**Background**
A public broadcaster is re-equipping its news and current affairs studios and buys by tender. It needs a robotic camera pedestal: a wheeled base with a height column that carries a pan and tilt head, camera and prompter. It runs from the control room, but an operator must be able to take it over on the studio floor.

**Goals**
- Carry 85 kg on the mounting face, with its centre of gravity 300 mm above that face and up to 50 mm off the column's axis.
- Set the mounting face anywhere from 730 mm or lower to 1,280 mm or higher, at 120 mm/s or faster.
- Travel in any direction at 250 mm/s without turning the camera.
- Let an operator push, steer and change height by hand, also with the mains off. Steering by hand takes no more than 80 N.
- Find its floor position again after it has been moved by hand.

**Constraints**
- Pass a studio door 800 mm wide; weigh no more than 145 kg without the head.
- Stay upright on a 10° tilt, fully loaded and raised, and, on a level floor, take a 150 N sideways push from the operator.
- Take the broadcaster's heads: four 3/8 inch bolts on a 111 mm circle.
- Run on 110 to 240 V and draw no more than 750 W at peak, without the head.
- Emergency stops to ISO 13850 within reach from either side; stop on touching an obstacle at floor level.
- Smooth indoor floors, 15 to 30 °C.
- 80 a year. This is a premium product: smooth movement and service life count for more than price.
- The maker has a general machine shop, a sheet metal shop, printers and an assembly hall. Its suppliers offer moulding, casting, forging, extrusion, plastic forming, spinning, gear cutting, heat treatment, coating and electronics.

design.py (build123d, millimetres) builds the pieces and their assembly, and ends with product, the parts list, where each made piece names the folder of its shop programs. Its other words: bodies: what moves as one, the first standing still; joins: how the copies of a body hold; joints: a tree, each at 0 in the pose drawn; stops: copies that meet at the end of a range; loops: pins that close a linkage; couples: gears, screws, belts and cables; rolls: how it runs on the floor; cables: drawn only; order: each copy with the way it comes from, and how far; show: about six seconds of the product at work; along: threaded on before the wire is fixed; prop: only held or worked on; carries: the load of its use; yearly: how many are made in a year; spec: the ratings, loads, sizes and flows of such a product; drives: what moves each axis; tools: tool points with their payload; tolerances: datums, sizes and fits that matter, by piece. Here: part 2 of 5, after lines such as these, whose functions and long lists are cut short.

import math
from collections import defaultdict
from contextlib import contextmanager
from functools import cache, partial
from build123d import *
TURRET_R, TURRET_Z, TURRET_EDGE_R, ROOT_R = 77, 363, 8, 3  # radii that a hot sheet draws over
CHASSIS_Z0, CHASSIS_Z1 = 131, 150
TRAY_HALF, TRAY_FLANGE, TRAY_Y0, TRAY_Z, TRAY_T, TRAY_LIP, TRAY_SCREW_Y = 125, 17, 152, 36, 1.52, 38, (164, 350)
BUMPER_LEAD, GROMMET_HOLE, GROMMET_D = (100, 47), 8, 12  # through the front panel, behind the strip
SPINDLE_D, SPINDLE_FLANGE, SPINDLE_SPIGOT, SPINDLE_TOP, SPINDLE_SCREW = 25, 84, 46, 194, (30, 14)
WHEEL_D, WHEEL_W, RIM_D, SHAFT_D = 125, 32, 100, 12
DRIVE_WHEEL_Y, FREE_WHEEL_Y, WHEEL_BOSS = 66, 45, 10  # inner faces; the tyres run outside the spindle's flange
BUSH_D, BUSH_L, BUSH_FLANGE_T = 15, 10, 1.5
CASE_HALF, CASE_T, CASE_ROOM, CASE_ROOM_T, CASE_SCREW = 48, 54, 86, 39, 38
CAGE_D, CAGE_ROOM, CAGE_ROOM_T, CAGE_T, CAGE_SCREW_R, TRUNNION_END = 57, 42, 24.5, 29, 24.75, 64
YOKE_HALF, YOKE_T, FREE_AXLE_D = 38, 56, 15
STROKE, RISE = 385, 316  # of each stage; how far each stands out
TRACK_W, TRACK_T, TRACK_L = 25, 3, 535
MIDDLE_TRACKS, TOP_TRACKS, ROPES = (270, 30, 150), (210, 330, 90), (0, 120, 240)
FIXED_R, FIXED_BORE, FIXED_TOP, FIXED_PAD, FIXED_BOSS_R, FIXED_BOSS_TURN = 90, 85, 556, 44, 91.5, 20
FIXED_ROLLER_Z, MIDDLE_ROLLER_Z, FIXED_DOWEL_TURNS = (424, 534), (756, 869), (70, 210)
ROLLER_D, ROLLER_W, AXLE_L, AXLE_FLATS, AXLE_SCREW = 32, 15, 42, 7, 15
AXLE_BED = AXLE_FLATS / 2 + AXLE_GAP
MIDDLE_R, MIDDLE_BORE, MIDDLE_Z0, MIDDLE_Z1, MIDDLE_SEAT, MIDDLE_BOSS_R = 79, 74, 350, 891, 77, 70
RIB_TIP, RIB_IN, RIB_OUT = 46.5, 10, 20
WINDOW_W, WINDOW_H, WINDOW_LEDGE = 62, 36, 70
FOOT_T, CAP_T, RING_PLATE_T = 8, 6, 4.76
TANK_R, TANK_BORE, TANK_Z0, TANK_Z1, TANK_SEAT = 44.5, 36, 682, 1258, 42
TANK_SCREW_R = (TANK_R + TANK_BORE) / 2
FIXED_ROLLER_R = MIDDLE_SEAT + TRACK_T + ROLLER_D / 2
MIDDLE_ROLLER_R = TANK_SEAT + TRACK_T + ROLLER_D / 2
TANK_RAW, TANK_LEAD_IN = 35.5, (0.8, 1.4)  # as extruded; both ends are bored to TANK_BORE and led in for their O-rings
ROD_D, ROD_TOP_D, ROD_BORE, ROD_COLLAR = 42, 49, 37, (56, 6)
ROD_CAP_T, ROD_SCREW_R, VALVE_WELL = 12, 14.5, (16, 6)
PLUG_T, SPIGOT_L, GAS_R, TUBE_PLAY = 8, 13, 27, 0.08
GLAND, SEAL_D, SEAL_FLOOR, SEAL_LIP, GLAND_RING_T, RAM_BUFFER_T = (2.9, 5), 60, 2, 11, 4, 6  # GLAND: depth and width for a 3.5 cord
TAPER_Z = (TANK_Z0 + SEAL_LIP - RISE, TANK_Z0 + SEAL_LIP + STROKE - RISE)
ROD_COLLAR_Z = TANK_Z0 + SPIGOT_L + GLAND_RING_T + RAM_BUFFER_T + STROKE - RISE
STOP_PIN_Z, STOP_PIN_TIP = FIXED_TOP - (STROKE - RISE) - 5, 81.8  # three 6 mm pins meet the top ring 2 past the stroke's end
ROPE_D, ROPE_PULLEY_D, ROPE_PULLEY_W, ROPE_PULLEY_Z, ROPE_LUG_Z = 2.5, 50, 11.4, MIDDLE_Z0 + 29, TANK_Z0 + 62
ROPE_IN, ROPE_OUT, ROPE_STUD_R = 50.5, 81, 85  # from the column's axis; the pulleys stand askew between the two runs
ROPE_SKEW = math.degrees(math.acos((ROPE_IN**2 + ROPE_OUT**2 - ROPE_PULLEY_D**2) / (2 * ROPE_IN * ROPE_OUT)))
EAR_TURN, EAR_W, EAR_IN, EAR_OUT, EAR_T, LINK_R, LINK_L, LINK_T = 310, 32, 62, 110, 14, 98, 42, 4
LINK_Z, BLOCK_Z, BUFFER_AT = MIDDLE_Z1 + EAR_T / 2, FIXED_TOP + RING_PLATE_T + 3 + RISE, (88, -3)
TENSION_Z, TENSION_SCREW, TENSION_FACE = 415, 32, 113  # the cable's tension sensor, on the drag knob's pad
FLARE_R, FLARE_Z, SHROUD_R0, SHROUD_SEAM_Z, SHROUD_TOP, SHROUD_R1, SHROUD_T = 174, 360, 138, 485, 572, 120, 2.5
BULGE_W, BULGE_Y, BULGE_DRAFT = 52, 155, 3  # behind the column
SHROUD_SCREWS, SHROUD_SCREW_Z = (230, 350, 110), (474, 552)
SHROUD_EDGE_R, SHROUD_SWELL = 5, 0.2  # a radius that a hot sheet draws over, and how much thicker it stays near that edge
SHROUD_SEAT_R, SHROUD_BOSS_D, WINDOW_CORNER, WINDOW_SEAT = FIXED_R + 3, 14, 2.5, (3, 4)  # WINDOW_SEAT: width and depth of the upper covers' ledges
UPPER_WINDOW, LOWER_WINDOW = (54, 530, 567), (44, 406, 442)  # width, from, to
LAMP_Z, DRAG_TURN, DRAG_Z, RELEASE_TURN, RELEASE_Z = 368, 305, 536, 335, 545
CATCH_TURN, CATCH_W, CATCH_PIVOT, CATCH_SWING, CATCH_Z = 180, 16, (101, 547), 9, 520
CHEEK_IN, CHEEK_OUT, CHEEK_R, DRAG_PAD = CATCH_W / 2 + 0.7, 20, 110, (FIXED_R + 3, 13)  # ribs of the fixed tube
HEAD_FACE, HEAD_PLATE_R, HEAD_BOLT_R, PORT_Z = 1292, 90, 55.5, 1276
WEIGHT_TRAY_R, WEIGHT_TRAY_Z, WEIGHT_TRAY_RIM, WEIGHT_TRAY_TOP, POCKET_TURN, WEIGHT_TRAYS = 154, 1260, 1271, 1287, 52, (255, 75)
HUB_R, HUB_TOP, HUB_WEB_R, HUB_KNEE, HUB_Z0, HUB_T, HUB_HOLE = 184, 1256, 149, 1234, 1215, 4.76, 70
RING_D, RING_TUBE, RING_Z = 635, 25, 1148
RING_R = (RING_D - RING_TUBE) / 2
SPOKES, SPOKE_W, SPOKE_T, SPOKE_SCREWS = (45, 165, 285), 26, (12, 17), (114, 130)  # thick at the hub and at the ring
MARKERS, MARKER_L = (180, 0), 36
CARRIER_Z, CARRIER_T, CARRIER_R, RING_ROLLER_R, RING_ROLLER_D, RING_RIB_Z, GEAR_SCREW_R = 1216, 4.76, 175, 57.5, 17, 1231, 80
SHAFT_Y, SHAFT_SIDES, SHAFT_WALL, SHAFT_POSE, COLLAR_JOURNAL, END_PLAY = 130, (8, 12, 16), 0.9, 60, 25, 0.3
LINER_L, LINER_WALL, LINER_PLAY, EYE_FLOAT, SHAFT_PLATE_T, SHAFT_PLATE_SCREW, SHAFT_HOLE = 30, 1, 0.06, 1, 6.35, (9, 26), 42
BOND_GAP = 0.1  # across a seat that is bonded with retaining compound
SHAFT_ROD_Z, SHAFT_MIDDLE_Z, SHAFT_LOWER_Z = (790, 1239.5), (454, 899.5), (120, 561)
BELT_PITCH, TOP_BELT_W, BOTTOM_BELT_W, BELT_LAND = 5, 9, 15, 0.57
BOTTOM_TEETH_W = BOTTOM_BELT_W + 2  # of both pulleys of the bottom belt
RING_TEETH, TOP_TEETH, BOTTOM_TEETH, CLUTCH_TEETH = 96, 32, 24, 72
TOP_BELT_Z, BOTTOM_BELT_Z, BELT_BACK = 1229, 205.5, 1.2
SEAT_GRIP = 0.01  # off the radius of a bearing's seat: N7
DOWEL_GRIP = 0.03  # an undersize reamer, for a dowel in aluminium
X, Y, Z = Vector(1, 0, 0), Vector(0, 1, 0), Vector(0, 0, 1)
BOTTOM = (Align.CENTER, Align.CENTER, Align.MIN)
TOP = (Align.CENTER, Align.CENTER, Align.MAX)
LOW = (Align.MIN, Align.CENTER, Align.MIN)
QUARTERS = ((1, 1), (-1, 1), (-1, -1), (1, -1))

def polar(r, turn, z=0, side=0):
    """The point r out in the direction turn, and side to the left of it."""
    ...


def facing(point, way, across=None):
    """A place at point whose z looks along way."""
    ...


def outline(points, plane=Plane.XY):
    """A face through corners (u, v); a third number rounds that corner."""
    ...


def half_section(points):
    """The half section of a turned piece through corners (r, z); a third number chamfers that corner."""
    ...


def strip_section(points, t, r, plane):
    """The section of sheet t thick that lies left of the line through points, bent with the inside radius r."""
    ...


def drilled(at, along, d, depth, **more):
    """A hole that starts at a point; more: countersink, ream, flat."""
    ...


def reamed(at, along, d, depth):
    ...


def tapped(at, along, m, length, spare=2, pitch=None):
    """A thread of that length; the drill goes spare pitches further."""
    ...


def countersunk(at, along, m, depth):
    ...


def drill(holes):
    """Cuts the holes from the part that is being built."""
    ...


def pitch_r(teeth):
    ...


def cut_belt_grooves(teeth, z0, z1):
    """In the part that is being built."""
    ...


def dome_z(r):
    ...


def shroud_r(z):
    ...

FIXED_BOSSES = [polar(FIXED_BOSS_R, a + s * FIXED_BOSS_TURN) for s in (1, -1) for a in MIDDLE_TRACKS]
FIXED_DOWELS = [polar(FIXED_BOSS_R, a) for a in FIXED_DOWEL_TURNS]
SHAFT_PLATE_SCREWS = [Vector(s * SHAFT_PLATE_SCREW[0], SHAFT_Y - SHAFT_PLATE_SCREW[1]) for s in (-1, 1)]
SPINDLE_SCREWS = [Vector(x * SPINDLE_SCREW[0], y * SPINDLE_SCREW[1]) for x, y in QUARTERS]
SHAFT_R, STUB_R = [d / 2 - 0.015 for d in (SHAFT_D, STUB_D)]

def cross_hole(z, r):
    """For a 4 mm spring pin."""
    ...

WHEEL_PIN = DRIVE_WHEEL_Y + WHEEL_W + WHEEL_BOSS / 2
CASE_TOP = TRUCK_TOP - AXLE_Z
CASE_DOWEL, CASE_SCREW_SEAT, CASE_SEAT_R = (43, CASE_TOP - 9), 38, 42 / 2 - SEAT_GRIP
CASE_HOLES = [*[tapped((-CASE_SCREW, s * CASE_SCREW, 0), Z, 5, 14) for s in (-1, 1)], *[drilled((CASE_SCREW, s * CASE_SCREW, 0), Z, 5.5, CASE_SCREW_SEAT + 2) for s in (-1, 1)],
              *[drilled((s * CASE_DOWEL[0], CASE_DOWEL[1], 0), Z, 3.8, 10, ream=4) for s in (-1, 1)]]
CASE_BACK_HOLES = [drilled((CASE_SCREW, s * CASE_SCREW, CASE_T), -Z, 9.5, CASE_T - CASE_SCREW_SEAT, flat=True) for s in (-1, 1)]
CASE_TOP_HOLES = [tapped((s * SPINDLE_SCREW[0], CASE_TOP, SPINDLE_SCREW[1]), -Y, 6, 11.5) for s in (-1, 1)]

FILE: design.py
def make_gear_case():
    """One of two equal halves: z along the axle, y up. It seats a 6004 bearing; the pinion comes in through the top."""
    with BuildPart() as case:
        extrude(outline([(-CASE_HALF, -CASE_HALF, 10), (CASE_HALF, -CASE_HALF, 10), (CASE_HALF, CASE_TOP, 3), (-CASE_HALF, CASE_TOP, 3)]), amount=CASE_T, dir=Z)
        Cylinder(CASE_ROOM / 2, CASE_ROOM_T, align=BOTTOM, mode=Mode.SUBTRACT)
        revolve(half_section([(0, CASE_ROOM_T), (CASE_SEAT_R + 0.5, CASE_ROOM_T), (CASE_SEAT_R, CASE_ROOM_T + 0.5), (CASE_SEAT_R, CASE_ROOM_T + 12), (18, CASE_ROOM_T + 12), (18, CASE_T), (0, CASE_T)]), mode=Mode.SUBTRACT)
        with Locations((0, CASE_TOP / 2 + 1, 0)):
            Box(SPINDLE_SPIGOT, CASE_TOP, SPINDLE_SPIGOT / 2, align=BOTTOM, mode=Mode.SUBTRACT)
        drill(CASE_HOLES + CASE_BACK_HOLES + CASE_TOP_HOLES)
    return case.part


CAGE_SCREWS = [polar(CAGE_SCREW_R, a) for a in (45, 135, 225, 315)]
CAGE_SLOT = (52, 7.98, 1.7)  # for the cross pin: length, width, corner
CAGE_HOLES = [drilled(p, Z, 4.5, CAGE_T + 1) for p in CAGE_SCREWS]
CAGE_DOWEL_HOLES = [reamed((0, s * CAGE_SCREW_R, 0), Z, 4, 9) for s in (-1, 1)]


def make_differential_cage():
    """One of two equal halves, with a trunnion for a 6004 bearing and half a seat for the cross pin. Two dowels keep the trunnions in line."""
    with BuildPart() as cage:
        revolve(half_section([(CAGE_ROOM / 2, 0), (CAGE_D / 2, 0), (CAGE_D / 2, CAGE_T, 0.5), (12.99, CAGE_T), (12.99, CASE_ROOM_T, 0.5), (10, CASE_ROOM_T), (10, TRUNNION_END, 0.6),
                              (BUSH_D / 2, TRUNNION_END, 0.4), (BUSH_D / 2, CAGE_ROOM_T, 0.4), (CAGE_ROOM / 2, CAGE_ROOM_T)]))
        with BuildSketch():
            RectangleRounded(*CAGE_SLOT)
        extrude(amount=CAGE_SLOT[1] / 2, mode=Mode.SUBTRACT)
        drill(CAGE_HOLES + CAGE_DOWEL_HOLES)
    return cage.part


WHEEL_HOLES = [drilled(polar(32, a, WHEEL_W), -Z, 20, WHEEL_W + 1) for a in range(30, 360, 60)]
DRIVE_HUB_HOLES = [cross_hole(WHEEL_PIN - DRIVE_WHEEL_Y, 13)]


def make_drive_hub():
    with BuildPart() as hub:
        revolve(half_section([(SHAFT_D / 2, 0, 0.5), (RIM_D / 2, 0, 1), (RIM_D / 2, WHEEL_W, 1), (13, WHEEL_W), (13, WHEEL_W + WHEEL_BOSS, 0.5), (SHAFT_D / 2, WHEEL_W + WHEEL_BOSS, 0.5)]))
        drill(WHEEL_HOLES + DRIVE_HUB_HOLES)
    return hub.part


def make_free_hub():
    """Seats for two 6001 bearings."""
    seat = 28 / 2 - SEAT_GRIP
    with BuildPart() as hub:
        revolve(half_section([(seat, 0, 0.5), (RIM_D / 2, 0, 1), (RIM_D / 2, WHEEL_W, 1), (seat, WHEEL_W, 0.5), (seat, WHEEL_W - 8), (12, WHEEL_W - 8), (12, 8), (seat, 8)]))
        drill(WHEEL_HOLES)
    return hub.part


YOKE_HOLES = [reamed((0, 0, YOKE_T / 2), -Z, FREE_AXLE_D, YOKE_T + 1)]
YOKE_TOP_HOLES = [tapped((p.X, CASE_TOP, p.Y), -Y, 6, 11.5) for p in SPINDLE_SCREWS]


def make_free_yoke():
    """z along the axle, y up."""
    with BuildPart() as yoke:
        extrude(outline([(-16, -16, 12), (16, -16, 12), (YOKE_HALF, CASE_TOP - 22, 10), (YOKE_HALF, CASE_TOP, 2), (-YOKE_HALF, CASE_TOP, 2), (-YOKE_HALF, CASE_TOP - 22, 10)]), amount=YOKE_T / 2, both=True)
        drill(YOKE_HOLES + YOKE_TOP_HOLES + [drilled((0, CASE_TOP, 0), -Y, SPINDLE_SPIGOT, 3, flat=True)])
    return yoke.part


def make_free_axle():
    r, groove = SHAFT_D / 2, FREE_WHEEL_Y + WHEEL_W
    end = [(FREE_AXLE_D / 2 + 0.02, FREE_WHEEL_Y, 0.5), (r, FREE_WHEEL_Y), (r, groove), (5.75, groove), (5.75, groove + 1.1), (r, groove + 1.1), (r, groove + 4, 0.6), (0, groove + 4)]
    with BuildPart() as axle:
        revolve(half_section([(p[0], -p[1], *p[2:]) for p in end[::-1]] + end))
    return axle.part


# ---------------------------------------------------------------- column
def roller_screws(r, turns, heights):
    """The two screws of each roller axle that stands r from the column's axis."""
    return [tapped(polar(r - AXLE_BED, a, z, s * AXLE_SCREW), -polar(1, a), 5, 13) for a in turns for z in heights for s in (-1, 1)]


FIXED_HOLES = [*[tapped(p + Z * CHASSIS_Z1, Z, 6, 18) for p in FIXED_BOSSES], *[tapped(p + Z * FIXED_TOP, -Z, 5, 14) for p in FIXED_BOSSES[:3]],
               *[tapped(polar(FIXED_R, a, z), -polar(1, a), 4, 7) for z, turns in zip(SHROUD_SCREW_Z, (SHROUD_SCREWS[1:], SHROUD_SCREWS)) for a in turns],
               reamed(polar(CATCH_PIVOT[0], CATCH_TURN, CATCH_PIVOT[1], -CHEEK_OUT), polar(0, CATCH_TURN, 0, 1), 8 - DOWEL_GRIP, 2 * CHEEK_OUT + 1),
               tapped(polar(DRAG_PAD[0], DRAG_TURN, DRAG_Z), -polar(1, DRAG_TURN), 8, 11.5),
               *[tapped(polar(DRAG_PAD[0], DRAG_TURN, TENSION_Z + s * TENSION_SCREW), -polar(1, DRAG_TURN), 4, 10) for s in (-1, 1)]]
FIXED_DOWEL_HOLES = [reamed(p + Z * CHASSIS_Z1, Z, 6.02, 11) for p in FIXED_DOWELS]
FIXED_ROLLER_HOLES = roller_screws(FIXED_ROLLER_R, MIDDLE_TRACKS, FIXED_ROLLER_Z)
FIXED_SLOT, NOSE_SLOT = (ROLLER_D + 2, ROLLER_W + 3, 4), (26, CATCH_W + 1.2, 4)  # for a roller, for the catch: height, width, corner


def fixed_section():
    """An extrusion with pads for the roller axles and the drag knob, two cheeks for the catch, three channels for the ropes, and bosses for screws and dowels."""
    with BuildSketch() as section:
        Circle(FIXED_R)
        with PolarLocations(FIXED_R - 5.5, 3, MIDDLE_TRACKS[0]):
            Rectangle(2 * (FIXED_ROLLER_R - AXLE_BED - FIXED_R + 5.5), FIXED_PAD)
        with PolarLocations(DRAG_PAD[0] - 4, 1, DRAG_TURN):
            RectangleRounded(8, DRAG_PAD[1], 1)
        with PolarLocations(CHEEK_R - 15, 1, CATCH_TURN), GridLocations(0, CHEEK_IN + CHEEK_OUT, 1, 2):
            RectangleRounded(30, CHEEK_OUT - CHEEK_IN, 1)
        with Locations(*FIXED_BOSSES, *FIXED_DOWELS):
            Circle(6.5)
        with PolarLocations(FIXED_R - 2, 3, ROPES[0]):
            RectangleRounded(9, 14, 1)
        with BuildSketch(mode=Mode.SUBTRACT):
            Circle(FIXED_BORE - 0.5)
            with PolarLocations(ROPE_STUD_R - 2, 3, ROPES[0]):
                SlotCenterToCenter(4, 7)
            with PolarLocations(MIDDLE_SEAT + TRACK_T + 1 + 5, 3, MIDDLE_TRACKS[0]):
                Rectangle(10, 80, mode=Mode.SUBTRACT)
    return section.sketch


def make_fixed_tube():
    with BuildPart() as tube:
        extrude(Pos(Z=CHASSIS_Z1) * fixed_section(), amount=FIXED_TOP - CHASSIS_Z1, dir=Z)
        for a in MIDDLE_TRACKS:
            with BuildSketch(Plane(polar(FIXED_R, a), x_dir=Z, z_dir=polar(1, a))):
                with Locations(*[(z, 0) for z in FIXED_ROLLER_Z]):
                    RectangleRounded(*FIXED_SLOT)
            extrude(amount=12, both=True, mode=Mode.SUBTRACT)
        with BuildSketch(Plane(polar(FIXED_R, CATCH_TURN, CATCH_Z), x_dir=Z, z_dir=polar(1, CATCH_TURN))):
            RectangleRounded(*NOSE_SLOT)
        extrude(amount=12, both=True, mode=Mode.SUBTRACT)
        drill(FIXED_HOLES + FIXED_DOWEL_HOLES + FIXED_ROLLER_HOLES)
    return tube.part


TOP_RING_HOLES = [*[countersunk(p + Z * RING_PLATE_T, -Z, 5, 6) for p in FIXED_BOSSES[:3]], *[drilled(polar(ROPE_STUD_R, a, RING_PLATE_T), -Z, 4.2, 6) for a in ROPES]]


def make_top_ring():
    """Anchors the three ropes, carries the steering shaft, and stops the middle stage."""
    with BuildPart() as ring:
        with BuildSketch():
            Circle(FIXED_R)
            with Locations(*FIXED_BOSSES[:3]):
                Circle(8.8)
            with Locations((0, SHAFT_Y - 25)):
                SlotCenterToCenter(50, 39, rotation=90)
            with Locations(Rot(Z=EAR_TURN) * Pos(*BUFFER_AT)):
                RectangleRounded(14, 16, 3)
            with PolarLocations(FIXED_R + 9, 1, CATCH_TURN):
                Rectangle(20, CATCH_W + 2, mode=Mode.SUBTRACT)
            Circle(MIDDLE_R + 0.8, mode=Mode.SUBTRACT)
            with Locations((0, SHAFT_Y)):
                Circle(COLLAR_JOURNAL / 2 + EYE_FLOAT, mode=Mode.SUBTRACT)
            with Locations(*SHAFT_PLATE_SCREWS):
                Circle(2.5 + EYE_FLOAT, mode=Mode.SUBTRACT)
            with PolarLocations(MIDDLE_SEAT, 3, MIDDLE_TRACKS[0]):
                Rectangle(2 * TRACK_T + 2, TRACK_W + 3, mode=Mode.SUBTRACT)
        extrude(amount=RING_PLATE_T)
        drill(TOP_RING_HOLES)
    return ring.part


SHAFT_PLATE_HOLES = [reamed((0, SHAFT_Y, SHAFT_PLATE_T), -Z, COLLAR_JOURNAL, SHAFT_PLATE_T + 1), *[tapped(p + Z * SHAFT_PLATE_T, -Z, 5, SHAFT_PLATE_T + 2) for p in SHAFT_PLATE_SCREWS]]


def make_shaft_plate():
    """A bearing of the lower steering shaft. The upper one is set in line with the column lowered; the lower one comes off to pass a new belt under the shaft."""
    with BuildPart() as plate:
        with BuildSketch(), Locations((0, SHAFT_Y - 8)):
            RectangleRounded(35, 51, 7)
        extrude(amount=SHAFT_PLATE_T)
        drill(SHAFT_PLATE_HOLES)
    return plate.part


ROLLER_AXLE_HOLES = [drilled((AXLE_FLATS / 2, 0, s * AXLE_SCREW), -X, 5.5, AXLE_FLATS + 1) for s in (-1, 1)]
AXLE_SEAT = ROLLER_W + 2


def make_roller_axle():
    with BuildPart() as axle:
        revolve(half_section([(0, -AXLE_L / 2), (SHAFT_R, -AXLE_L / 2, 0.6), (SHAFT_R, AXLE_L / 2, 0.6), (0, AXLE_L / 2)]))
        with Locations(*[(x * (AXLE_FLATS / 2 + 2), 0, z * (AXLE_SEAT + AXLE_L) / 4) for x, z in QUARTERS]):
            Box(4, SHAFT_D, (AXLE_L - AXLE_SEAT) / 2, mode=Mode.SUBTRACT)
        drill(ROLLER_AXLE_HOLES)
    return axle.part


def make_track():
    with BuildPart() as track:
        Box(TRACK_T, TRACK_W, TRACK_L, align=LOW)
    return track.part


MIDDLE_BOSSES = [polar(MIDDLE_BOSS_R, a) for a in MIDDLE_TRACKS]
MIDDLE_HOLES = [*[tapped(p + Z * MIDDLE_Z0, Z, 5, 14) for p in MIDDLE_BOSSES], *[tapped(p + Z * MIDDLE_Z1, -Z, 5, 14) for p in MIDDLE_BOSSES],
                *[reamed(polar(MIDDLE_R - 1, a, STOP_PIN_Z, AXLE_SCREW), -polar(1, a), 6 - DOWEL_GRIP, 17) for a in TOP_TRACKS]]
MIDDLE_ROLLER_HOLES = roller_screws(MIDDLE_ROLLER_R, TOP_TRACKS, MIDDLE_ROLLER_Z)
STAGE_WINDOW, ROLLER_POCKET = (WINDOW_H, WINDOW_W, 4.5), (28, AXLE_L + 6, 4.5)
PULLEY_SLOT = (2 * (ROPE_PULLEY_Z - MIDDLE_Z0) + ROPE_PULLEY_D + 8, 28, 4)
MIDDLE_SLOTS = [*[(a + 6, MIDDLE_Z0, MIDDLE_BORE - 6, PULLEY_SLOT) for a in ROPES], (CATCH_TURN, CATCH_Z + RISE, MIDDLE_BORE + 0.3, (20, CATCH_W + 6, 3))]  # direction, height, floor, size


def middle_section(stock=0):
    """An extrusion with three track seats, three screw bosses, three pairs of ribs for the roller axles, and a pad behind the catch's pocket. stock lies in the seats."""
    with BuildSketch() as section:
        Circle(MIDDLE_R)
        with PolarLocations(MIDDLE_SEAT + stock + 2, 3, MIDDLE_TRACKS[0]):
            Rectangle(4, TRACK_W + 0.2, mode=Mode.SUBTRACT)
        with BuildSketch(mode=Mode.SUBTRACT):
            Circle(MIDDLE_BORE)
            with PolarLocations(MIDDLE_BORE + 1, 3, MIDDLE_TRACKS[0]):
                Rectangle(6, 40, mode=Mode.SUBTRACT)
            with PolarLocations(MIDDLE_BORE + 0.5, 1, CATCH_TURN):
                Rectangle(6, 40, mode=Mode.SUBTRACT)
            with Locations(*MIDDLE_BOSSES):
                Circle(6, mode=Mode.SUBTRACT)
            with PolarLocations(RIB_TIP + 20, 3, TOP_TRACKS[0]), GridLocations(0, RIB_IN + RIB_OUT, 1, 2):
                RectangleRounded(40, RIB_OUT - RIB_IN, 1, mode=Mode.SUBTRACT)
    return section.sketch


def make_middle_tube():
    with BuildPart() as tube:
        extrude(Pos(Z=MIDDLE_Z0) * middle_section(), amount=MIDDLE_Z1 - MIDDLE_Z0, dir=Z)
        for a in TOP_TRACKS:
            for floor, size in ((WINDOW_LEDGE, STAGE_WINDOW), (MIDDLE_ROLLER_R - AXLE_BED, ROLLER_POCKET)):
                with BuildSketch(Plane(polar(floor, a), x_dir=Z, z_dir=polar(1, a))):
                    with Locations(*[(z, 0) for z in MIDDLE_ROLLER_Z]):
                        RectangleRounded(*size)
                extrude(amount=30, mode=Mode.SUBTRACT)
        for a, z, floor, size in MIDDLE_SLOTS:
            with BuildSketch(Plane(polar(floor, a, z), x_dir=Z, z_dir=polar(1, a))):
                RectangleRounded(*size)
            extrude(amount=15, mode=Mode.SUBTRACT)
        drill(MIDDLE_HOLES + MIDDLE_ROLLER_HOLES)
    return tube.part


def make_stage_cover():
    """Closes a roller's window in the middle stage."""
    with BuildPart() as cover:
        with BuildSketch(Plane.YZ.offset(WINDOW_LEDGE)):
            RectangleRounded(WINDOW_W - 1, WINDOW_H - 1, 4.5)
        extrude(amount=12)
        Cylinder(MIDDLE_R, WINDOW_H, mode=Mode.INTERSECT)
        with Locations(facing((MIDDLE_ROLLER_R, 0, 0), Y)):
            Cylinder(ROLLER_D / 2 + 0.6, ROLLER_W + 2, mode=Mode.SUBTRACT)  # room for the roller
    return cover.part


FORK_SIZE, FORK_GAP = (17, 20, 2), ROPE_PULLEY_W + 0.6
ROPE_RUNS = [(polar(ROPE_OUT, a), polar(ROPE_IN, a + ROPE_SKEW)) for a in ROPES]
FORKS = [Plane((outer + inner) / 2, x_dir=outer - inner, z_dir=Z) for outer, inner in ROPE_RUNS]
ROD_SCREWS = [Vector(s * ROD_SCREW_R, 0) for s in (-1, 1)]
FOOT_HOLES = [*[countersunk(p - Z * FOOT_T, Z, 5, FOOT_T + 1) for p in MIDDLE_BOSSES], drilled((0, 0, -FOOT_T), Z, VALVE_WELL[0] + 1, FOOT_T + 1),
              *[drilled(p - Z * FOOT_T, Z, 6.6, FOOT_T + 1) for p in ROD_SCREWS]]  # oversize: the rod finds its own middle
FOOT_PULLEY_HOLES = [reamed(fork.from_local_coords((0, FORK_SIZE[1] / 2, ROPE_PULLEY_Z - MIDDLE_Z0)), -fork.y_dir, 10 - DOWEL_GRIP, FORK_SIZE[1] + 1) for fork in FORKS]


def make_middle_foot():
    """Takes the ram's thrust; three forks carry the rope pulleys."""
    with BuildPart() as foot:
        Cylinder(MIDDLE_R - 0.5, FOOT_T, align=TOP)
        with BuildSketch(*FORKS):
            RectangleRounded(*FORK_SIZE)
            Rectangle(FORK_SIZE[0] + 2, FORK_GAP, mode=Mode.SUBTRACT)
        extrude(amount=ROPE_PULLEY_Z - MIDDLE_Z0 + 10)
        drill(FOOT_HOLES + FOOT_PULLEY_HOLES)
    return foot.part


ROPE_GROOVE_R, ROPE_FLOOR, NEEDLE = 1.5, (ROPE_PULLEY_D - ROPE_D) / 2, (10.04, 14, 10)  # NEEDLE: under the needles, outside, width


def make_rope_pulley():
    """Twenty rope diameters across, with a round groove, on an HK1010 needle bearing."""
    rim, half = ROPE_FLOOR + ROPE_D, ROPE_PULLEY_W / 2
    side = [(NEEDLE[1] / 2 - SEAT_GRIP, half, 0.4), (11, half, 0.3), (11, 2.5), (rim, 2.5, 0.2)]
    with BuildPart() as pulley:
        revolve(half_section(side + [(p[0], -p[1], *p[2:]) for p in side[::-1]]))
        with BuildSketch(Plane.XZ), Locations((ROPE_FLOOR + ROPE_GROOVE_R + 1, 0)):
            SlotCenterToCenter(2, 2 * ROPE_GROOVE_R)
        revolve(mode=Mode.SUBTRACT)
    return pulley.part


CAP_BORE = 2 * TANK_R + 6
BLOCK_SCREWS, LINK_LOCK = [Vector(88, s * 10) for s in (-1, 1)], polar(EAR_OUT, EAR_TURN, EAR_T / 2, 2)
CAP_HOLES = [*[countersunk(p + Z * CAP_T, -Z, 5, CAP_T + 1) for p in MIDDLE_BOSSES], *[countersunk(polar(p.X, EAR_TURN, EAR_T, p.Y), -Z, 4, EAR_T + 1) for p in BLOCK_SCREWS],
             drilled((0, SHAFT_Y, CAP_T), -Z, 19 + 2 * EYE_FLOAT, CAP_T + 1), tapped(polar(LINK_R, EAR_TURN, EAR_T / 2, -EAR_W / 2), polar(0, EAR_TURN, 0, 1), 8, 23.5),
             tapped(LINK_LOCK, -polar(1, EAR_TURN), 4, 10)]


def make_middle_cap():
    """With an eye in which the steering shaft's middle section floats, and a raised ear for the height cable; a grub screw in its end locks the cable's bolt."""
    with BuildPart() as cap:
        with BuildSketch() as plan:
            Circle(MIDDLE_R)
            with Locations((0, SHAFT_Y - 35)):
                SlotCenterToCenter(70, 29, rotation=90)
            with Locations(Rot(Z=EAR_TURN) * Pos(EAR_OUT - 25, 0)):
                RectangleRounded(50, EAR_W, 4)
            fillet(plan.vertices().filter_by(lambda v: abs(math.hypot(v.X, v.Y) - MIDDLE_R) < 0.01 and abs(v.Y) > 1), 7)
        extrude(amount=CAP_T)
        with BuildSketch(), PolarLocations((EAR_IN + EAR_OUT) / 2, 1, EAR_TURN):
            RectangleRounded(EAR_OUT - EAR_IN, EAR_W, 4)
        extrude(amount=EAR_T)
        Cylinder(CAP_BORE / 2, CAP_T, align=BOTTOM, mode=Mode.SUBTRACT)
        drill(CAP_HOLES)
    return cap.part


BLOCK_L = 28
BLOCK_HOLES = [tapped(p + Z * MIDDLE_Z1, -Z, 4, MIDDLE_Z1 - BLOCK_Z + 2) for p in BLOCK_SCREWS]

def make_cable_block():
    """Under the ear; it carries the buffer that ends the way down."""
    with BuildPart() as block:
        with BuildSketch(Plane.XY.offset(BLOCK_Z)):
            with Locations((EAR_OUT - BLOCK_L / 2, 0)):
                RectangleRounded(BLOCK_L, EAR_W, 4)
        extrude(amount=MIDDLE_Z1 - BLOCK_Z)
        drill(BLOCK_HOLES)
    return block.part


TANK_SCREWS = [polar(TANK_SCREW_R, a) for a in range(0, 360, 60)]
TANK_HOLES = [*[tapped(p + Z * TANK_Z0, Z, 5, 14) for p in TANK_SCREWS], *[tapped(p + Z * TANK_Z1, -Z, 5, 14) for p in TANK_SCREWS]]
TANK_SEAT_L, MESH_Z = SPIGOT_L + GLAND_RING_T + 0.1, TANK_Z0 + SPIGOT_L + GLAND_RING_T


def tank_section(stock=0):
    """stock lies in the tracks' seats."""
    with BuildSketch() as section:
        Circle(TANK_R)
        Circle(TANK_RAW, mode=Mode.SUBTRACT)
        with PolarLocations(TANK_SEAT + stock + 2, 3, TOP_TRACKS[0]):
            Rectangle(4, TRACK_W + 0.2, mode=Mode.SUBTRACT)
    return section.sketch


def make_tank_tube():
    """The top stage, and the gas tank. No hole goes into its wall from the side."""
    seat = [(0, 0), (TANK_BORE + TANK_LEAD_IN[0], 0), (TANK_BORE, TANK_LEAD_IN[1]), (TANK_BORE, TANK_SEAT_L), (0, TANK_SEAT_L)]
    with BuildPart() as tube:
        extrude(Pos(Z=TANK_Z0) * tank_section(), amount=TANK_Z1 - TANK_Z0, dir=Z)
        for end, way in ((TANK_Z0, 1), (TANK_Z1, -1)):
            revolve(half_section([(r, end + way * z) for r, z in seat]), mode=Mode.SUBTRACT)
        drill(TANK_HOLES)
    return tube.part


LUG_FACE, LUG_W, LUG_H = ROPE_IN + 5, 18, 14
LUG_HOLES = [drilled((ROPE_IN, 0, LUG_H / 2), -Z, ROPE_D + 0.5, LUG_H + 1)]


def make_rope_lug():
    with BuildPart() as lug:
        with BuildSketch():
            with Locations((LUG_FACE - 10, 0)):
                RectangleRounded(20, LUG_W, 2)
            Circle(TANK_R, mode=Mode.SUBTRACT)
        extrude(amount=LUG_H / 2, both=True)
        drill(LUG_HOLES)
    return lug.part


def sealed_spigot(z, way):
    """A spigot for the tank, from z, with a groove for an O-ring, as corners of a half section."""
    r, floor, (near, far) = TANK_BORE - TUBE_PLAY, TANK_BORE - GLAND[0], [z + way * (SPIGOT_L + s * GLAND[1]) / 2 for s in (-1, 1)]
    return [(r, z), (r, near), (floor, near), (floor, far), (r, far), (r, z + way * SPIGOT_L, 0.8)]


PLUG_BORE = ROD_TOP_D + 1
PLUG_HOLES = [drilled(p - Z * PLUG_T, Z, 5.5, PLUG_T + 1) for p in TANK_SCREWS]


def make_tank_plug():
    """Closes the tank round the plunger, and holds its seal."""
    gland = [(SEAL_D / 2 + 0.7, SPIGOT_L), (SEAL_D / 2, SPIGOT_L - 2), (SEAL_D / 2, SEAL_FLOOR), (PLUG_BORE / 2, SEAL_FLOOR)]
    with BuildPart() as plug:
        revolve(half_section([(PLUG_BORE / 2, -PLUG_T, 0.5), (TANK_R, -PLUG_T, 0.5), (TANK_R, 0), *sealed_spigot(0, 1), *gland]))
        drill(PLUG_HOLES)
    return plug.part


def make_gland_ring():
    """Shut in between the plug and the end of the tank's seat, it keeps the seal down and carries the buffer."""
    return make_sleeve(PLUG_BORE, 2 * (TANK_BORE - TUBE_PLAY), GLAND_RING_T, 0.2)


ROD_Z0, ROD_Z1 = MIDDLE_Z0 + ROD_CAP_T, ROD_COLLAR_Z + ROD_COLLAR[1]
ROD_CAP_HOLES = [*[tapped(p, Z, 5, 10) for p in ROD_SCREWS], tapped((0, 0, VALVE_WELL[1]), Z, 6, 8), drilled((0, 0, VALVE_WELL[1]), Z, 3, ROD_CAP_T + 6)]
ROD_FLANK = [(ROD_D / 2, ROD_Z0), (ROD_D / 2, TAPER_Z[0]), (ROD_TOP_D / 2, TAPER_Z[1]), (ROD_TOP_D / 2, ROD_COLLAR_Z)]


def make_ram_rod(stock=0):
    """The tapered plunger, open at the top so that the gas fills it. Its collar ends the way up. stock is left for grinding."""
    with BuildPart() as rod:
        revolve(half_section([(ROD_BORE / 2, ROD_Z0), *[(r + stock, z) for r, z in ROD_FLANK], (ROD_COLLAR[0] / 2, ROD_COLLAR_Z), (ROD_COLLAR[0] / 2, ROD_Z1, 1), (ROD_BORE / 2, ROD_Z1)]))
    return rod.part


def make_rod_cap():
    """Shuts the rod's lower end, and holds the relief valve where a socket spanner reaches it from below."""
    well, spigot = VALVE_WELL[0] / 2, ROD_BORE / 2 - 0.3
    with BuildPart() as cap:
        revolve(half_section([(0, VALVE_WELL[1]), (well, VALVE_WELL[1]), (well, 0), (ROD_D / 2, 0, 0.5), (ROD_D / 2, ROD_CAP_T, 1), (spigot, ROD_CAP_T), (spigot, ROD_CAP_T + 10, 1), (0, ROD_CAP_T + 10)]))
        drill(ROD_CAP_HOLES)
    return cap.part


# ---------------------------------------------------------------- shrouds and catch
SHROUD_FOOT, SHROUD_LID = dome_z(FLARE_R - 5) + 0.3, SHROUD_TOP - SHROUD_T


def shroud_body(z0, z1, inset):
    """The cone with the bulge for the steering shaft, inset from the outer face."""
    grow = (SHROUD_TOP - z0) * math.tan(math.radians(BULGE_DRAFT)) - inset
    with BuildPart() as body:
        with Locations((0, 0, z0)):
            Cone(shroud_r(z0) - inset, shroud_r(z1) - inset, z1 - z0, align=BOTTOM)
        with BuildSketch(Plane.XY.offset(z0)):
            with Locations((0, BULGE_Y / 2)):
                RectangleRounded(BULGE_W + 2 * grow, BULGE_Y + 2 * grow, 20 + grow)
        extrude(amount=z1 - z0, taper=BULGE_DRAFT)
        fillet(body.edges(Select.NEW).filter_by(lambda e: e.bounding_box().size.Z > 1), ROOT_R + inset)
    return body.part


def on_shroud(turn, z, depth=0):
    """A place that deep under the cone's face; its z looks out, square to the face."""
    out = polar(SHROUD_TOP - FLARE_Z, turn, SHROUD_R0 - SHROUD_R1).normalized()
    return facing(polar(shroud_r(z), turn, z) - out * depth, out, polar(0, turn, 0, 1))


def window_place(window, turn=0):
    return on_shroud(turn, (window[1] + window[2]) / 2)


def window_plug(window, narrower=0, play=0, depth=9):
    """Fills a window toward +x, square to the cone."""
    width, z0, z1 = window
    with BuildPart() as plug:
        with BuildSketch(Plane(window_place(window)).offset(-depth)):
            RectangleRounded(width - 2 * (narrower + play), z1 - z0 - 2 * play, WINDOW_CORNER)
        extrude(amount=depth + 3)
    return plug.part


def shroud_layer(z0, z1, outer, inner):
    """The part of the cone's wall between two depths."""
    return Solid.revolve(half_section([(shroud_r(z0) - inner, z0), (shroud_r(z0) - outer, z0), (shroud_r(z1) - outer, z1), (shroud_r(z1) - inner, z1)]), 360, Axis.Z).rotate(Axis.Z, 90)


def cut_windows(plug):
    """Three openings over the guide rollers."""
    with PolarLocations(0, 3, MIDDLE_TRACKS[0]):
        add(plug, mode=Mode.SUBTRACT)


def make_shroud_boss(z):
    """Cemented behind a screw's hole, it reaches from the wall to the fixed tube."""
    with BuildPart() as boss:
        with Locations(facing((FIXED_R, 0, z), X)):
            Cylinder(SHROUD_BOSS_D / 2, SHROUD_R0, align=BOTTOM)
        add(shroud_layer(z - SHROUD_BOSS_D, z + SHROUD_BOSS_D, SHROUD_T + 0.05, 60), mode=Mode.INTERSECT)
        drill([drilled((SHROUD_R0, 0, z), -X, 8.5, SHROUD_R0 - SHROUD_SEAT_R, flat=True), drilled((SHROUD_SEAT_R, 0, z), -X, 4.5, 5)])
    return boss.part


def shroud_screw_holes(turns, z):
    return [drilled(polar(shroud_r(z), a, z), -polar(1, a), 8.5, 6) for a in turns]


def wall_hole(place, d):
    return drilled(place.position, -Plane(place).z_dir, d, 6)


LAMPS, RELEASE, STEM_BUSH = [on_shroud(a, LAMP_Z) for a in MIDDLE_TRACKS], on_shroud(RELEASE_TURN, RELEASE_Z, -SHROUD_SWELL), on_shroud(DRAG_TURN, DRAG_Z, -SHROUD_SWELL)
STEM_BUSH_D = 13
LOWER_SHROUD_HOLES = [*shroud_screw_holes(SHROUD_SCREWS[1:], SHROUD_SCREW_Z[0]), *[wall_hole(lamp, 16.5) for lamp in LAMPS]]
UPPER_SHROUD_HOLES = [*shroud_screw_holes(SHROUD_SCREWS, SHROUD_SCREW_Z[1]), wall_hole(RELEASE, 16.5), wall_hole(STEM_BUSH, STEM_BUSH_D)]


def lower_shroud_body(inset, beyond=0):
    """The flare and the cone as a solid, inset from the outer face; it runs on beyond both trim lines."""
    foot, top, slope = SHROUD_FOOT - beyond, FLARE_Z + 8, (FLARE_R - SHROUD_R0) / (FLARE_Z - SHROUD_FOOT)
    flare = [(SHROUD_R0 + slope * (FLARE_Z - z) - inset * math.hypot(1, slope), z) for z in (foot, top)]
    with BuildPart() as body:
        revolve(half_section([(0, foot), *flare, (0, top)]).rotate(Axis.Z, 90))
        with Locations(*LAMPS), Locations((0, 0, -8)):  # the lamps' wells in the flare
            Cylinder(14 + inset, 40, align=BOTTOM, mode=Mode.SUBTRACT)
        add(shroud_body(foot, SHROUD_SEAM_Z - 0.6 + beyond, inset))
    return body.part


def make_lower_shroud():
    with BuildPart() as shroud:
        add(lower_shroud_body(0))
        add(lower_shroud_body(SHROUD_T, 5), mode=Mode.SUBTRACT)
        cut_windows(window_plug(LOWER_WINDOW))
        drill(LOWER_SHROUD_HOLES)
    return shroud.part


def upper_shroud_body(inset, beyond=0):
    with BuildPart() as body:
        add(shroud_body(SHROUD_SEAM_Z - beyond, SHROUD_TOP - inset, inset))
        fillet(body.faces().sort_by(Axis.Z)[-1].edges(), SHROUD_EDGE_R - inset)
    return body.part


CATCH_SLOT, CATCH_SLOT_Z = (60, CATCH_W + 1.4, WINDOW_CORNER), CATCH_Z + 27  # height, width, corner; its middle


def lid_openings():
    """For the middle stage, the steering shaft, the cable's ear and the catch."""
    with BuildSketch() as openings:
        Circle(MIDDLE_R + 4)
        with Locations((0, SHAFT_Y)):
            Circle(14)
        with Locations(Rot(Z=EAR_TURN) * Pos(EAR_OUT - 18, -4)):
            RectangleRounded(40, EAR_W + 14, 4)
        with PolarLocations(SHROUD_R1 - 20, 1, CATCH_TURN):
            RectangleRounded(60, CATCH_SLOT[1], 4)
    return openings.sketch


def make_upper_shroud():
    with BuildPart() as shroud:
        add(upper_shroud_body(0))
        add(upper_shroud_body(SHROUD_T, 5), mode=Mode.SUBTRACT)
        extrude(Pos(Z=SHROUD_LID - 1) * lid_openings(), amount=SHROUD_T + 1, dir=Z, mode=Mode.SUBTRACT)
        with BuildSketch(Plane(polar(SHROUD_R1 - 10, CATCH_TURN, CATCH_SLOT_Z), x_dir=Z, z_dir=polar(1, CATCH_TURN))):
            RectangleRounded(*CATCH_SLOT)
        extrude(amount=20, mode=Mode.SUBTRACT)
        cut_windows(window_plug(UPPER_WINDOW, depth=WINDOW_SEAT[1]))
        cut_windows(window_plug(UPPER_WINDOW, WINDOW_SEAT[0], depth=6))
        drill(UPPER_SHROUD_HOLES)
    return shroud.part


def make_stem_bush():
    """The collar round the drag knob's stem."""
    r = STEM_BUSH_D / 2 - 0.05
    with BuildPart() as bush:
        revolve(half_section([(4.75, -SHROUD_T), (r, -SHROUD_T, 0.3), (r, 0), (10, 0), (10, 1), (7, 3.5), (4.75, 3.5)]))
    return bush.part


def make_lower_shroud_cover():
    """A blanking plug with a raised rim."""
    width, z0, z1 = LOWER_WINDOW
    with BuildPart() as cover:
        with BuildSketch(Plane.YZ.offset(FIXED_R)), Locations((0, (z0 + z1) / 2)):
            RectangleRounded(width + 7, z1 - z0 + 6, 3)
            RectangleRounded(width - 3, z1 - z0 - 3, 2, mode=Mode.SUBTRACT)
        extrude(amount=SHROUD_R0)
        add(shroud_layer(z0 - 5, z1 + 5, -1.3, -0.1), mode=Mode.INTERSECT)
        add(window_plug(LOWER_WINDOW, play=0.2) & shroud_layer(z0 - 5, z1 + 5, -0.4, SHROUD_T))
    return cover.part


def make_upper_shroud_cover():
    """It lies flush on two ledges, with a shadow gap round it."""
    with BuildPart() as cover:
        add(window_plug(UPPER_WINDOW, play=0.6, depth=WINDOW_SEAT[1]))
        add(shroud_layer(UPPER_WINDOW[1] - 5, UPPER_WINDOW[2] + 5, 0, 20), mode=Mode.INTERSECT)
    return cover.part


CATCH_HOLES = [drilled((*CATCH_PIVOT, CATCH_W), -Z, 8.2, CATCH_W + 1)]


def make_catch():
    """x out from the column, y up. Pressed in, its nose stands level in a pocket of the lowered middle stage. The gas then draws
    it further in, against its heel, so that it lets go only when the column is pushed down."""
    hidden = [(93.5, 526, 3.5), (80.5, 521, 1), (80.5, 510, 0.5), (95.4, 512.4, 3.5), (97.2, 500.8, 1), (106, 502, 3), (112, 531, 4), (124, 531, 6)]  # nose and heel
    with BuildPart() as catch:
        extrude(outline([*hidden, (131, 521, 6), (132.5, 510, 2), (138, 510, 2), (137.5, 523, 4), (129, 536, 8), (125, 577, 5), (87.6, 577, 3)]), amount=CATCH_W, dir=Z)
        drill(CATCH_HOLES)
    return catch.part


# ---------------------------------------------------------------- head plate, hub, ring and steering shaft
HEAD_BOLTS = [polar(HEAD_BOLT_R, a) for a in (45, 135, 225, 315)]  # the four-bolt head face, 3/8 inch
RING_ROLLERS = [polar(RING_ROLLER_R, a) for a in (0, 90, 180, 270)]
PORTS = [a - 90 for a in WEIGHT_TRAYS]  # gauge, fill valve
WEIGHT_TRAY_SCREWS = [a + s * POCKET_TURN for a in WEIGHT_TRAYS for s in (-1, 1)]
WEIGHT_TRAY_SCREW_Z, TANK_SCREW_SEAT = 1279, TANK_Z1 + 28
HEAD_PLATE_HOLES = [*[drilled(p + Z * HEAD_FACE, -Z, 10, HEAD_FACE - TANK_Z1 + 1) for p in HEAD_BOLTS], *[drilled(p + Z * HEAD_FACE, -Z, 5.5, HEAD_FACE - TANK_Z1 + 1) for p in TANK_SCREWS],
                    *[drilled(p + Z * HEAD_FACE, -Z, 9.5, HEAD_FACE - TANK_SCREW_SEAT, flat=True) for p in TANK_SCREWS]]
HEAD_PLATE_JIG_HOLES = [*[tapped(p + Z * TANK_Z1, Z, 5, 11) for p in RING_ROLLERS], *[tapped(polar(HEAD_PLATE_R, a, WEIGHT_TRAY_SCREW_Z), -polar(1, a), 4, 10) for a in WEIGHT_TRAY_SCREWS],
                        *[h for a in PORTS for h in (tapped(polar(HEAD_PLATE_R, a, PORT_Z), -polar(1, a), 10, 11, pitch=1), drilled(polar(HEAD_PLATE_R, a, PORT_Z), -polar(1, a), 7, HEAD_PLATE_R - GAS_R + 3),
                                                     drilled(polar(GAS_R, a, TANK_Z1 - SPIGOT_L), Z, 3.5, PORT_Z - TANK_Z1 + SPIGOT_L))]]


def make_head_plate():
    """Closes the tank and carries the head."""
    low = TANK_Z1 - SPIGOT_L
    with BuildPart() as plate:
        revolve(half_section([(0, HEAD_FACE), (HEAD_PLATE_R, HEAD_FACE, 1), (HEAD_PLATE_R, WEIGHT_TRAY_Z, 0.5), (HUB_HOLE - 2, WEIGHT_TRAY_Z), (HUB_HOLE - 2, TANK_Z1), *sealed_spigot(TANK_Z1, -1), (0, low)]))
        drill(HEAD_PLATE_HOLES + HEAD_PLATE_JIG_HOLES)
    return plate.part


WEIGHT_TRAY_IN, WEIGHT_TRAY_FLOOR, WEIGHT_TRAY_RIB = HEAD_PLATE_R + 4.6, WEIGHT_TRAY_Z + 4, 4.6
WEIGHT_TRAY_SEAT = WEIGHT_TRAY_IN - 0.7
WEIGHT_TRAY_HOLES = [countersunk(polar(WEIGHT_TRAY_SEAT, a, WEIGHT_TRAY_SCREW_Z), -polar(1, a), 4, 7) for a in (-POCKET_TURN, POCKET_TURN)]


def weight_tray_casting(stock=0):
    """One of two sectors with three pockets each; stock stands on its inner face."""
    span, inner = 3 * POCKET_TURN, HEAD_PLATE_R - stock
    with BuildPart() as tray:
        section = half_section([(inner - stock / 3, WEIGHT_TRAY_Z), (WEIGHT_TRAY_R, WEIGHT_TRAY_Z), (WEIGHT_TRAY_R - 0.3, WEIGHT_TRAY_RIM - 1, 1), (WEIGHT_TRAY_IN - 1, WEIGHT_TRAY_TOP), (inner, WEIGHT_TRAY_TOP)])
        revolve(section.rotate(Axis.Z, -90), revolution_arc=180)
        for s in (-1, 1):
            end = Plane(polar(HEAD_PLATE_R, s * span / 2, WEIGHT_TRAY_Z, s * WEIGHT_TRAY_RIB / 2), z_dir=polar(0, s * span / 2, 0.03, s))
            split(bisect_by=end, keep=Keep.BOTTOM)
        with BuildPart(mode=Mode.PRIVATE) as pocket:
            extrude(Pos(Z=WEIGHT_TRAY_FLOOR) * pocket_plan(0), amount=30, dir=Z, taper=-1.6)
            fillet(pocket.faces().sort_by(Axis.Z)[0].edges(), 2)
        with PolarLocations(0, 3, -POCKET_TURN, span):
            add(pocket.part, mode=Mode.SUBTRACT)
    return tray.part


def make_weight_tray():
    with BuildPart() as tray:
        add(weight_tray_casting())
        drill(WEIGHT_TRAY_HOLES)
    return tray.part


def pocket_plan(play):
    """A sector between two ribs."""
    near, far, rib = WEIGHT_TRAY_IN + play, WEIGHT_TRAY_R - 4 - play, WEIGHT_TRAY_RIB / 2 + play
    a, b = [polar(math.sqrt(r**2 - rib**2), POCKET_TURN / 2, 0, -rib) for r in (near, far)]
    with BuildSketch() as plan:
        with BuildLine():
            Line(a, b)
            ThreePointArc(b, (far, 0), (b.X, -b.Y))
            Line((b.X, -b.Y), (a.X, -a.Y))
            ThreePointArc((a.X, -a.Y), (near, 0), a)
        make_face()
        fillet(plan.vertices(), 4)
    return plan.face()


WEIGHT_T = 6.35


def make_trim_weight():
    with BuildPart() as weight:
        extrude(pocket_plan(2.2), amount=WEIGHT_T, dir=Z)
    return weight.part


GEAR_SCREWS = [polar(GEAR_SCREW_R, a) for a in range(15, 360, 60)]
HUB_HOLES = [drilled(p + Z * HUB_TOP, -Z, d, 5) for d, places in ((4.5, GEAR_SCREWS), (5.5, [polar(r, a) for a in SPOKES for r in SPOKE_SCREWS])) for p in places]
HUB_LINE, HUB_BEND = [(HUB_R, HUB_Z0), (HUB_R, HUB_KNEE), (HUB_WEB_R, HUB_TOP), (HUB_HOLE, HUB_TOP)], 6
HUB_UNDER, HUB_NOTCH, HUB_NOTCH_SIZE = HUB_TOP - HUB_T, HUB_WEB_R - 9, (60, SPOKE_W + 1, 6)


def make_steering_hub():
    with BuildPart() as hub:
        revolve(strip_section(HUB_LINE, HUB_T, HUB_BEND, Plane.XZ))
        with BuildSketch(Plane.XY.offset(HUB_Z0)):  # notches in which the spokes lie flush
            with PolarLocations(HUB_NOTCH + 30, 3, SPOKES[0]):
                RectangleRounded(*HUB_NOTCH_SIZE)
        extrude(amount=HUB_TOP - HUB_Z0, mode=Mode.SUBTRACT)
        drill(HUB_HOLES)
    return hub.part


SPOKE_FOOT = 10.5
SPOKE_HOLES = [tapped((r, HUB_UNDER, 0), -Y, 5, SPOKE_FOOT + 2) for r in SPOKE_SCREWS]


def make_spoke():
    """x out from the column, y up."""
    knee, end = Vector(HUB_WEB_R + 7, HUB_UNDER), Vector(RING_R + 3, RING_Z + 7)
    way = (end - knee).normalized()
    under = way.cross(Z) * SPOKE_T[0]
    heel = knee + under + way * ((HUB_UNDER - SPOKE_FOOT - (knee + under).Y) / way.Y)
    with BuildPart() as spoke:
        with BuildSketch():
            add(outline([(SPOKE_SCREWS[0] - 8, HUB_UNDER - SPOKE_FOOT, 2), (heel.X, heel.Y, 8), tuple(end + way.cross(Z) * SPOKE_T[1])[:2], (end.X, end.Y), (knee.X, knee.Y, 6), (SPOKE_SCREWS[0] - 8, HUB_UNDER, 2)]))
            with Locations((RING_R, RING_Z)):
                Circle(RING_TUBE / 2 + 0.4, mode=Mode.SUBTRACT)  # coped to the ring, for the weld
        extrude(amount=SPOKE_W / 2, both=True)
        drill(SPOKE_HOLES)
    return spoke.part


RING_WALL = 3


def make_steering_ring():
    with BuildPart() as ring:
        Torus(RING_R, RING_TUBE / 2)
        Torus(RING_R, RING_TUBE / 2 - RING_WALL, mode=Mode.SUBTRACT)
    return ring.part


MARKER_ARC = math.degrees(MARKER_L / RING_R)


def make_direction_marker():
    """A clip that grips the ring and can be slid along it: z along the tube, y up, open toward -x."""
    bore = RING_TUBE / 2 - 0.3  # strains the wall 0.15% on the ring, and 0.6% as it snaps on
    with BuildPart() as marker:
        with BuildSketch():
            Circle(bore + 1.4)
            with Locations((0, bore + 1.2)):
                Circle(2)  # a rib for the thumb
            Circle(bore, mode=Mode.SUBTRACT)
            Polygon((0, 0), (-20, 34), (-20, -34), align=None, mode=Mode.SUBTRACT)
        revolve(axis=Axis((-RING_R, 0, 0), -Y), revolution_arc=MARKER_ARC)
    return marker.part


CARRIER_TOP = CARRIER_Z + CARRIER_T
CARRIER_HOLES = [*[countersunk(p, Z, 5, 6) for p in RING_ROLLERS], drilled((0, SHAFT_Y, CARRIER_T), -Z, 24.21, 6)]  # 61/64 inch, for a bonded 6802 bearing


def make_carrier_plate():
    """Hangs from the head plate on four posts, carries the top of the steering shaft, and shuts the belt in."""
    with BuildPart() as plate:
        with BuildSketch():
            Circle(CARRIER_R)
            Circle(TANK_R + 3, mode=Mode.SUBTRACT)
            with PolarLocations(HEAD_BOLT_R - 4, 4, 45):  # the head's bolts are reached through these
                SlotCenterToCenter(8, 16, mode=Mode.SUBTRACT)
            with Locations(Rot(Z=EAR_TURN) * Pos((EAR_IN + EAR_OUT) / 2, -4.5)):  # the lowered column's ear stands in this
                RectangleRounded(EAR_OUT - EAR_IN + 5, EAR_W + 14, 4, mode=Mode.SUBTRACT)
        extrude(amount=CARRIER_T)
        drill(CARRIER_HOLES)
    return plate.part


RING_ROLLER_H, POST_BORE = 2 * (RING_RIB_Z - CARRIER_TOP), 6.5


def make_roller_post():
    """It can be shifted on its screw: two posts set the belt's tension, and two take up the ring's play."""
    step, length = RING_ROLLER_H + 0.2, TANK_Z1 - CARRIER_TOP
    with BuildPart() as post:
        revolve(half_section([(POST_BORE / 2, 0), (4.45, 0, 0.4), (4.45, step), (6.5, step), (6.5, length, 0.4), (POST_BORE / 2, length)]))
    return post.part


def make_ring_roller():
    r, middle = RING_ROLLER_D / 2, RING_ROLLER_H / 2
    with BuildPart() as roller:
        revolve(half_section([(4.5, 0, 0.4), (r + 3, 0, 0.5), (r + 3, middle - 3), (r, middle - 3), (r, middle + 3.1), (r + 3, middle + 3.1), (r + 3, RING_ROLLER_H, 0.5), (4.5, RING_ROLLER_H, 0.4)]))
    return roller.part


TOP_TEETH_Z = (TOP_BELT_Z - 6, TOP_BELT_Z + 6)
RING_GEAR_HOLES = [tapped(p + Z * HUB_UNDER, -Z, 4, 9) for p in GEAR_SCREWS]


def make_ring_gear():
    """A toothed pulley whose inner rib runs in the four rollers."""
    tip, rib, (z0, z1) = pitch_r(RING_TEETH) - BELT_LAND, RING_ROLLER_R + RING_ROLLER_D / 2, TOP_TEETH_Z
    with BuildPart() as gear:
        revolve(half_section([(HUB_HOLE, z0), (tip, z0), (tip, z1), (GEAR_SCREW_R + 5, z1, 0.5), (GEAR_SCREW_R + 5, HUB_UNDER, 0.5), (HUB_HOLE, HUB_UNDER, 0.5),
                              (HUB_HOLE, RING_RIB_Z + 3), (rib, RING_RIB_Z + 3, 0.4), (rib, RING_RIB_Z - 3, 0.4), (HUB_HOLE, RING_RIB_Z - 3)]))
        cut_belt_grooves(RING_TEETH, z0, z1)
        drill(RING_GEAR_HOLES)
    return gear.part


SHAFT_PIN_Z = SHAFT_ROD_Z[1] - 3.3
TOP_PULLEY_HOLES = [drilled((10, 0, SHAFT_PIN_Z), -X, 3, 21)]
SHAFT_ROD_HOLES = [drilled((SHAFT_SIDES[0] / 2, 0, SHAFT_PIN_Z), -X, 3, SHAFT_SIDES[0] + 1)]


def make_top_pulley():
    tip, (z0, z1), bore = pitch_r(TOP_TEETH) - BELT_LAND, TOP_TEETH_Z, SHAFT_SIDES[0] + 0.05
    journal = (BEARINGS["6802"][0] - BOND_GAP) / 2
    with BuildPart() as pulley:
        revolve(half_section([(4, CARRIER_Z), (journal, CARRIER_Z, 0.5), (journal, CARRIER_Z + 5), (8.8, CARRIER_Z + 5), (8.8, z0 - 1.3), (tip + 2.5, z0 - 1.3, 0.3), (tip + 2.5, z0), (tip, z0),
                              (tip, z1 - 1), (10, z1 - 1), (10, SHAFT_ROD_Z[1], 0.5), (4, SHAFT_ROD_Z[1])]))
        cut_belt_grooves(TOP_TEETH, z0, z1)
        Box(bore, bore, 2 * HEAD_FACE, mode=Mode.SUBTRACT)
        drill(TOP_PULLEY_HOLES)
    return pulley.part


def make_bottom_pulley():
    tip, bore, half, flange = pitch_r(BOTTOM_TEETH) - BELT_LAND, SHAFT_SIDES[2] + BOND_GAP, BOTTOM_TEETH_W / 2, 8.5
    with BuildPart() as pulley:
        revolve(half_section([(7.9, -half - flange), (tip + 3, -half - flange, 0.5), (tip + 3, -half), (tip, -half), (tip, half), (7.9, half)]))
        cut_belt_grooves(BOTTOM_TEETH, -half, half)
        Box(bore, bore, 40, mode=Mode.SUBTRACT)
    return pulley.part


def make_shaft_rod():
    with BuildPart() as rod:
        with Locations((0, 0, SHAFT_ROD_Z[0])):
            Box(SHAFT_SIDES[0], SHAFT_SIDES[0], SHAFT_ROD_Z[1] - SHAFT_ROD_Z[0], align=BOTTOM)
        drill(SHAFT_ROD_HOLES)
    return rod.part


def make_shaft_tube(side, z0, z1):
    with BuildPart() as tube:
        with BuildSketch(Plane.XY.offset(z0)):
            Rectangle(side, side)
            Rectangle(side - 2 * SHAFT_WALL, side - 2 * SHAFT_WALL, mode=Mode.SUBTRACT)
        extrude(amount=z1 - z0)
    return tube.part


def make_liner(side):
    """Bonded in a tube's mouth, and broached to slide on the next section: the ring has 0.5 degrees of play at the wheels."""
    with BuildPart() as liner:
        Box(side + 2 * LINER_WALL, side + 2 * LINER_WALL, LINER_L, align=TOP)
        Box(side + LINER_PLAY, side + LINER_PLAY, LINER_L, align=TOP, mode=Mode.SUBTRACT)
    return liner.part


SMALL_COLLAR, LARGE_COLLAR = (SHAFT_SIDES[1], 19, 2.8, 25, 2.3), (SHAFT_SIDES[2], COLLAR_JOURNAL, 5, 32, 6)  # square, journal and its length, flange and its length


def make_collar(side, journal, length, flange, thick):
    """Bonded on a square tube, it makes a round journal."""
    with BuildPart() as collar:
        revolve(half_section([(side / 2 - 0.1, -thick), (flange / 2, -thick, 0.5), (flange / 2, 0), (journal / 2 - 0.05, 0), (journal / 2 - 0.05, length, 0.3), (side / 2 - 0.1, length)]))
        Box(side + BOND_GAP, side + BOND_GAP, 30, mode=Mode.SUBTRACT)
    return collar.part


# ---------------------------------------------------------------- bought parts
HEADS = {3: (5.5, 2.5, 5.7, 2), 4: (7, 3, 7.6, 2.5), 5: (8.5, 4, 9.5, 3), 6: (10, 5, 10.5, 4), 8: (13, 6, 14, 5), 9.525: (14.2, 7.9, 0, 0)}  # cap head and key, button head and key


def hex_bar(flats, z0, z1, mode=Mode.ADD):
    corners = [tuple(polar(flats / math.sqrt(3), a))[:2] for a in range(0, 360, 60)]
    extrude(outline(corners, Plane.XY.offset(z0)), amount=z1 - z0, dir=Z, mode=mode)


def disc(d, z0, z1, mode=Mode.ADD):
    with Locations((0, 0, z0)):
        Cylinder(d / 2, z1 - z0, align=BOTTOM, mode=mode)


def make_cap_screw(d, length):
    head, key = HEADS[d][:2]
    with BuildPart() as screw:
        revolve(half_section([(0, -length), (d / 2, -length, 0.1 * d), (d / 2, 0), (head / 2, 0), (head / 2, d, 0.08 * d), (0, d)]))
        hex_bar(key, 0.45 * d, d, Mode.SUBTRACT)
    return screw.part


def make_button_screw(d, length):
    head, key = HEADS[d][2:]
    with BuildPart() as screw:
        revolve(outline([(0, -length), (0.4 * d, -length), (d / 2, -length + 0.1 * d), (d / 2, 0), (head / 2, 0), (head / 2, 0.08 * d), (0.72 * d, 0.42 * d, 0.5 * d), (0.4 * d, 0.55 * d), (0, 0.55 * d)], Plane.XZ))
        hex_bar(key, 0.15 * d, d, Mode.SUBTRACT)
    return screw.part


def make_countersunk_screw(d, length):
    with BuildPart() as screw:
        revolve(half_section([(0, -length), (d / 2, -length, 0.1 * d), (d / 2, -0.62 * d), (1.12 * d, 0), (0, 0)]))
        hex_bar(HEADS[d][3], -0.44 * d, 0, Mode.SUBTRACT)
    return screw.part


def make_grub_screw(d, length):
    with BuildPart() as screw:
        revolve(half_section([(0, -length), (d / 2, -length, 0.6), (d / 2, 0), (0, 0)]))
        hex_bar(d / 2, -d, 0, Mode.SUBTRACT)
    return screw.part


def make_nut(d, flats, height):
    with BuildPart() as nut:
        hex_bar(flats, 0, height)
        disc(d, 0, height, Mode.SUBTRACT)
    return nut.part


def make_lock_nut(d, flats, steel, height):
    with BuildPart() as nut:
        hex_bar(flats, 0, steel)
        disc(0.9 * flats, 0, height)
        disc(d, 0, height, Mode.SUBTRACT)
    return nut.part


def make_shoulder_screw():
    """Its shoulder's end lies on z = 0."""
    with BuildPart() as screw:
        revolve(half_section([(0, -9.5), (2.5, -9.5, 0.5), (2.5, 0), (3, 0), (3, 2), (5, 2), (5, 6.5, 0.4), (0, 6.5)]))
        hex_bar(3, 4, 6.5, Mode.SUBTRACT)
    return screw.part


def make_grommet():
    """The sheet reaches down from z = 0."""
    r, neck = GROMMET_D / 2, GROMMET_HOLE / 2
    with BuildPart() as grommet:
        revolve(half_section([(2.5, 1.8), (r, 1.8, 0.5), (r, 0), (neck, 0), (neck, -TRAY_T), (r, -TRAY_T), (r, -TRAY_T - 1.8, 0.5), (2.5, -TRAY_T - 1.8)]))
    return grommet.part


ROPE_STUD_L, LINK_END = 30, LINK_L + 24


def make_rope_stud():
    with BuildPart() as stud:
        revolve(half_section([(0, -ROPE_STUD_L), (2.7, -ROPE_STUD_L, 0.6), (2.7, -12, 0.6), (2, -12), (2, 13, 0.4), (0, 13)]))
    return stud.part


def make_cable_link():
    """A strap eye, swaged on the height cable."""
    with BuildPart() as link:
        with BuildSketch():
            with Locations((0, -LINK_L / 2)):
                SlotCenterToCenter(LINK_L, 16, rotation=90)
            Circle(4.1, mode=Mode.SUBTRACT)
        extrude(amount=LINK_T)
        with Locations(facing((0, -LINK_END, LINK_T / 2), Y)):
            Cylinder(3.7, LINK_END - LINK_L, align=BOTTOM)
    return link.part


def make_sleeve(bore, outside, length, edge=0.0):
    """Washers, shims, ferrules and the like."""
    corner = (edge,) if edge else ()
    with BuildPart() as sleeve:
        revolve(half_section([(bore / 2, 0, *corner), (outside / 2, 0, *corner), (outside / 2, length, *corner), (bore / 2, length, *corner)]))
    return sleeve.part
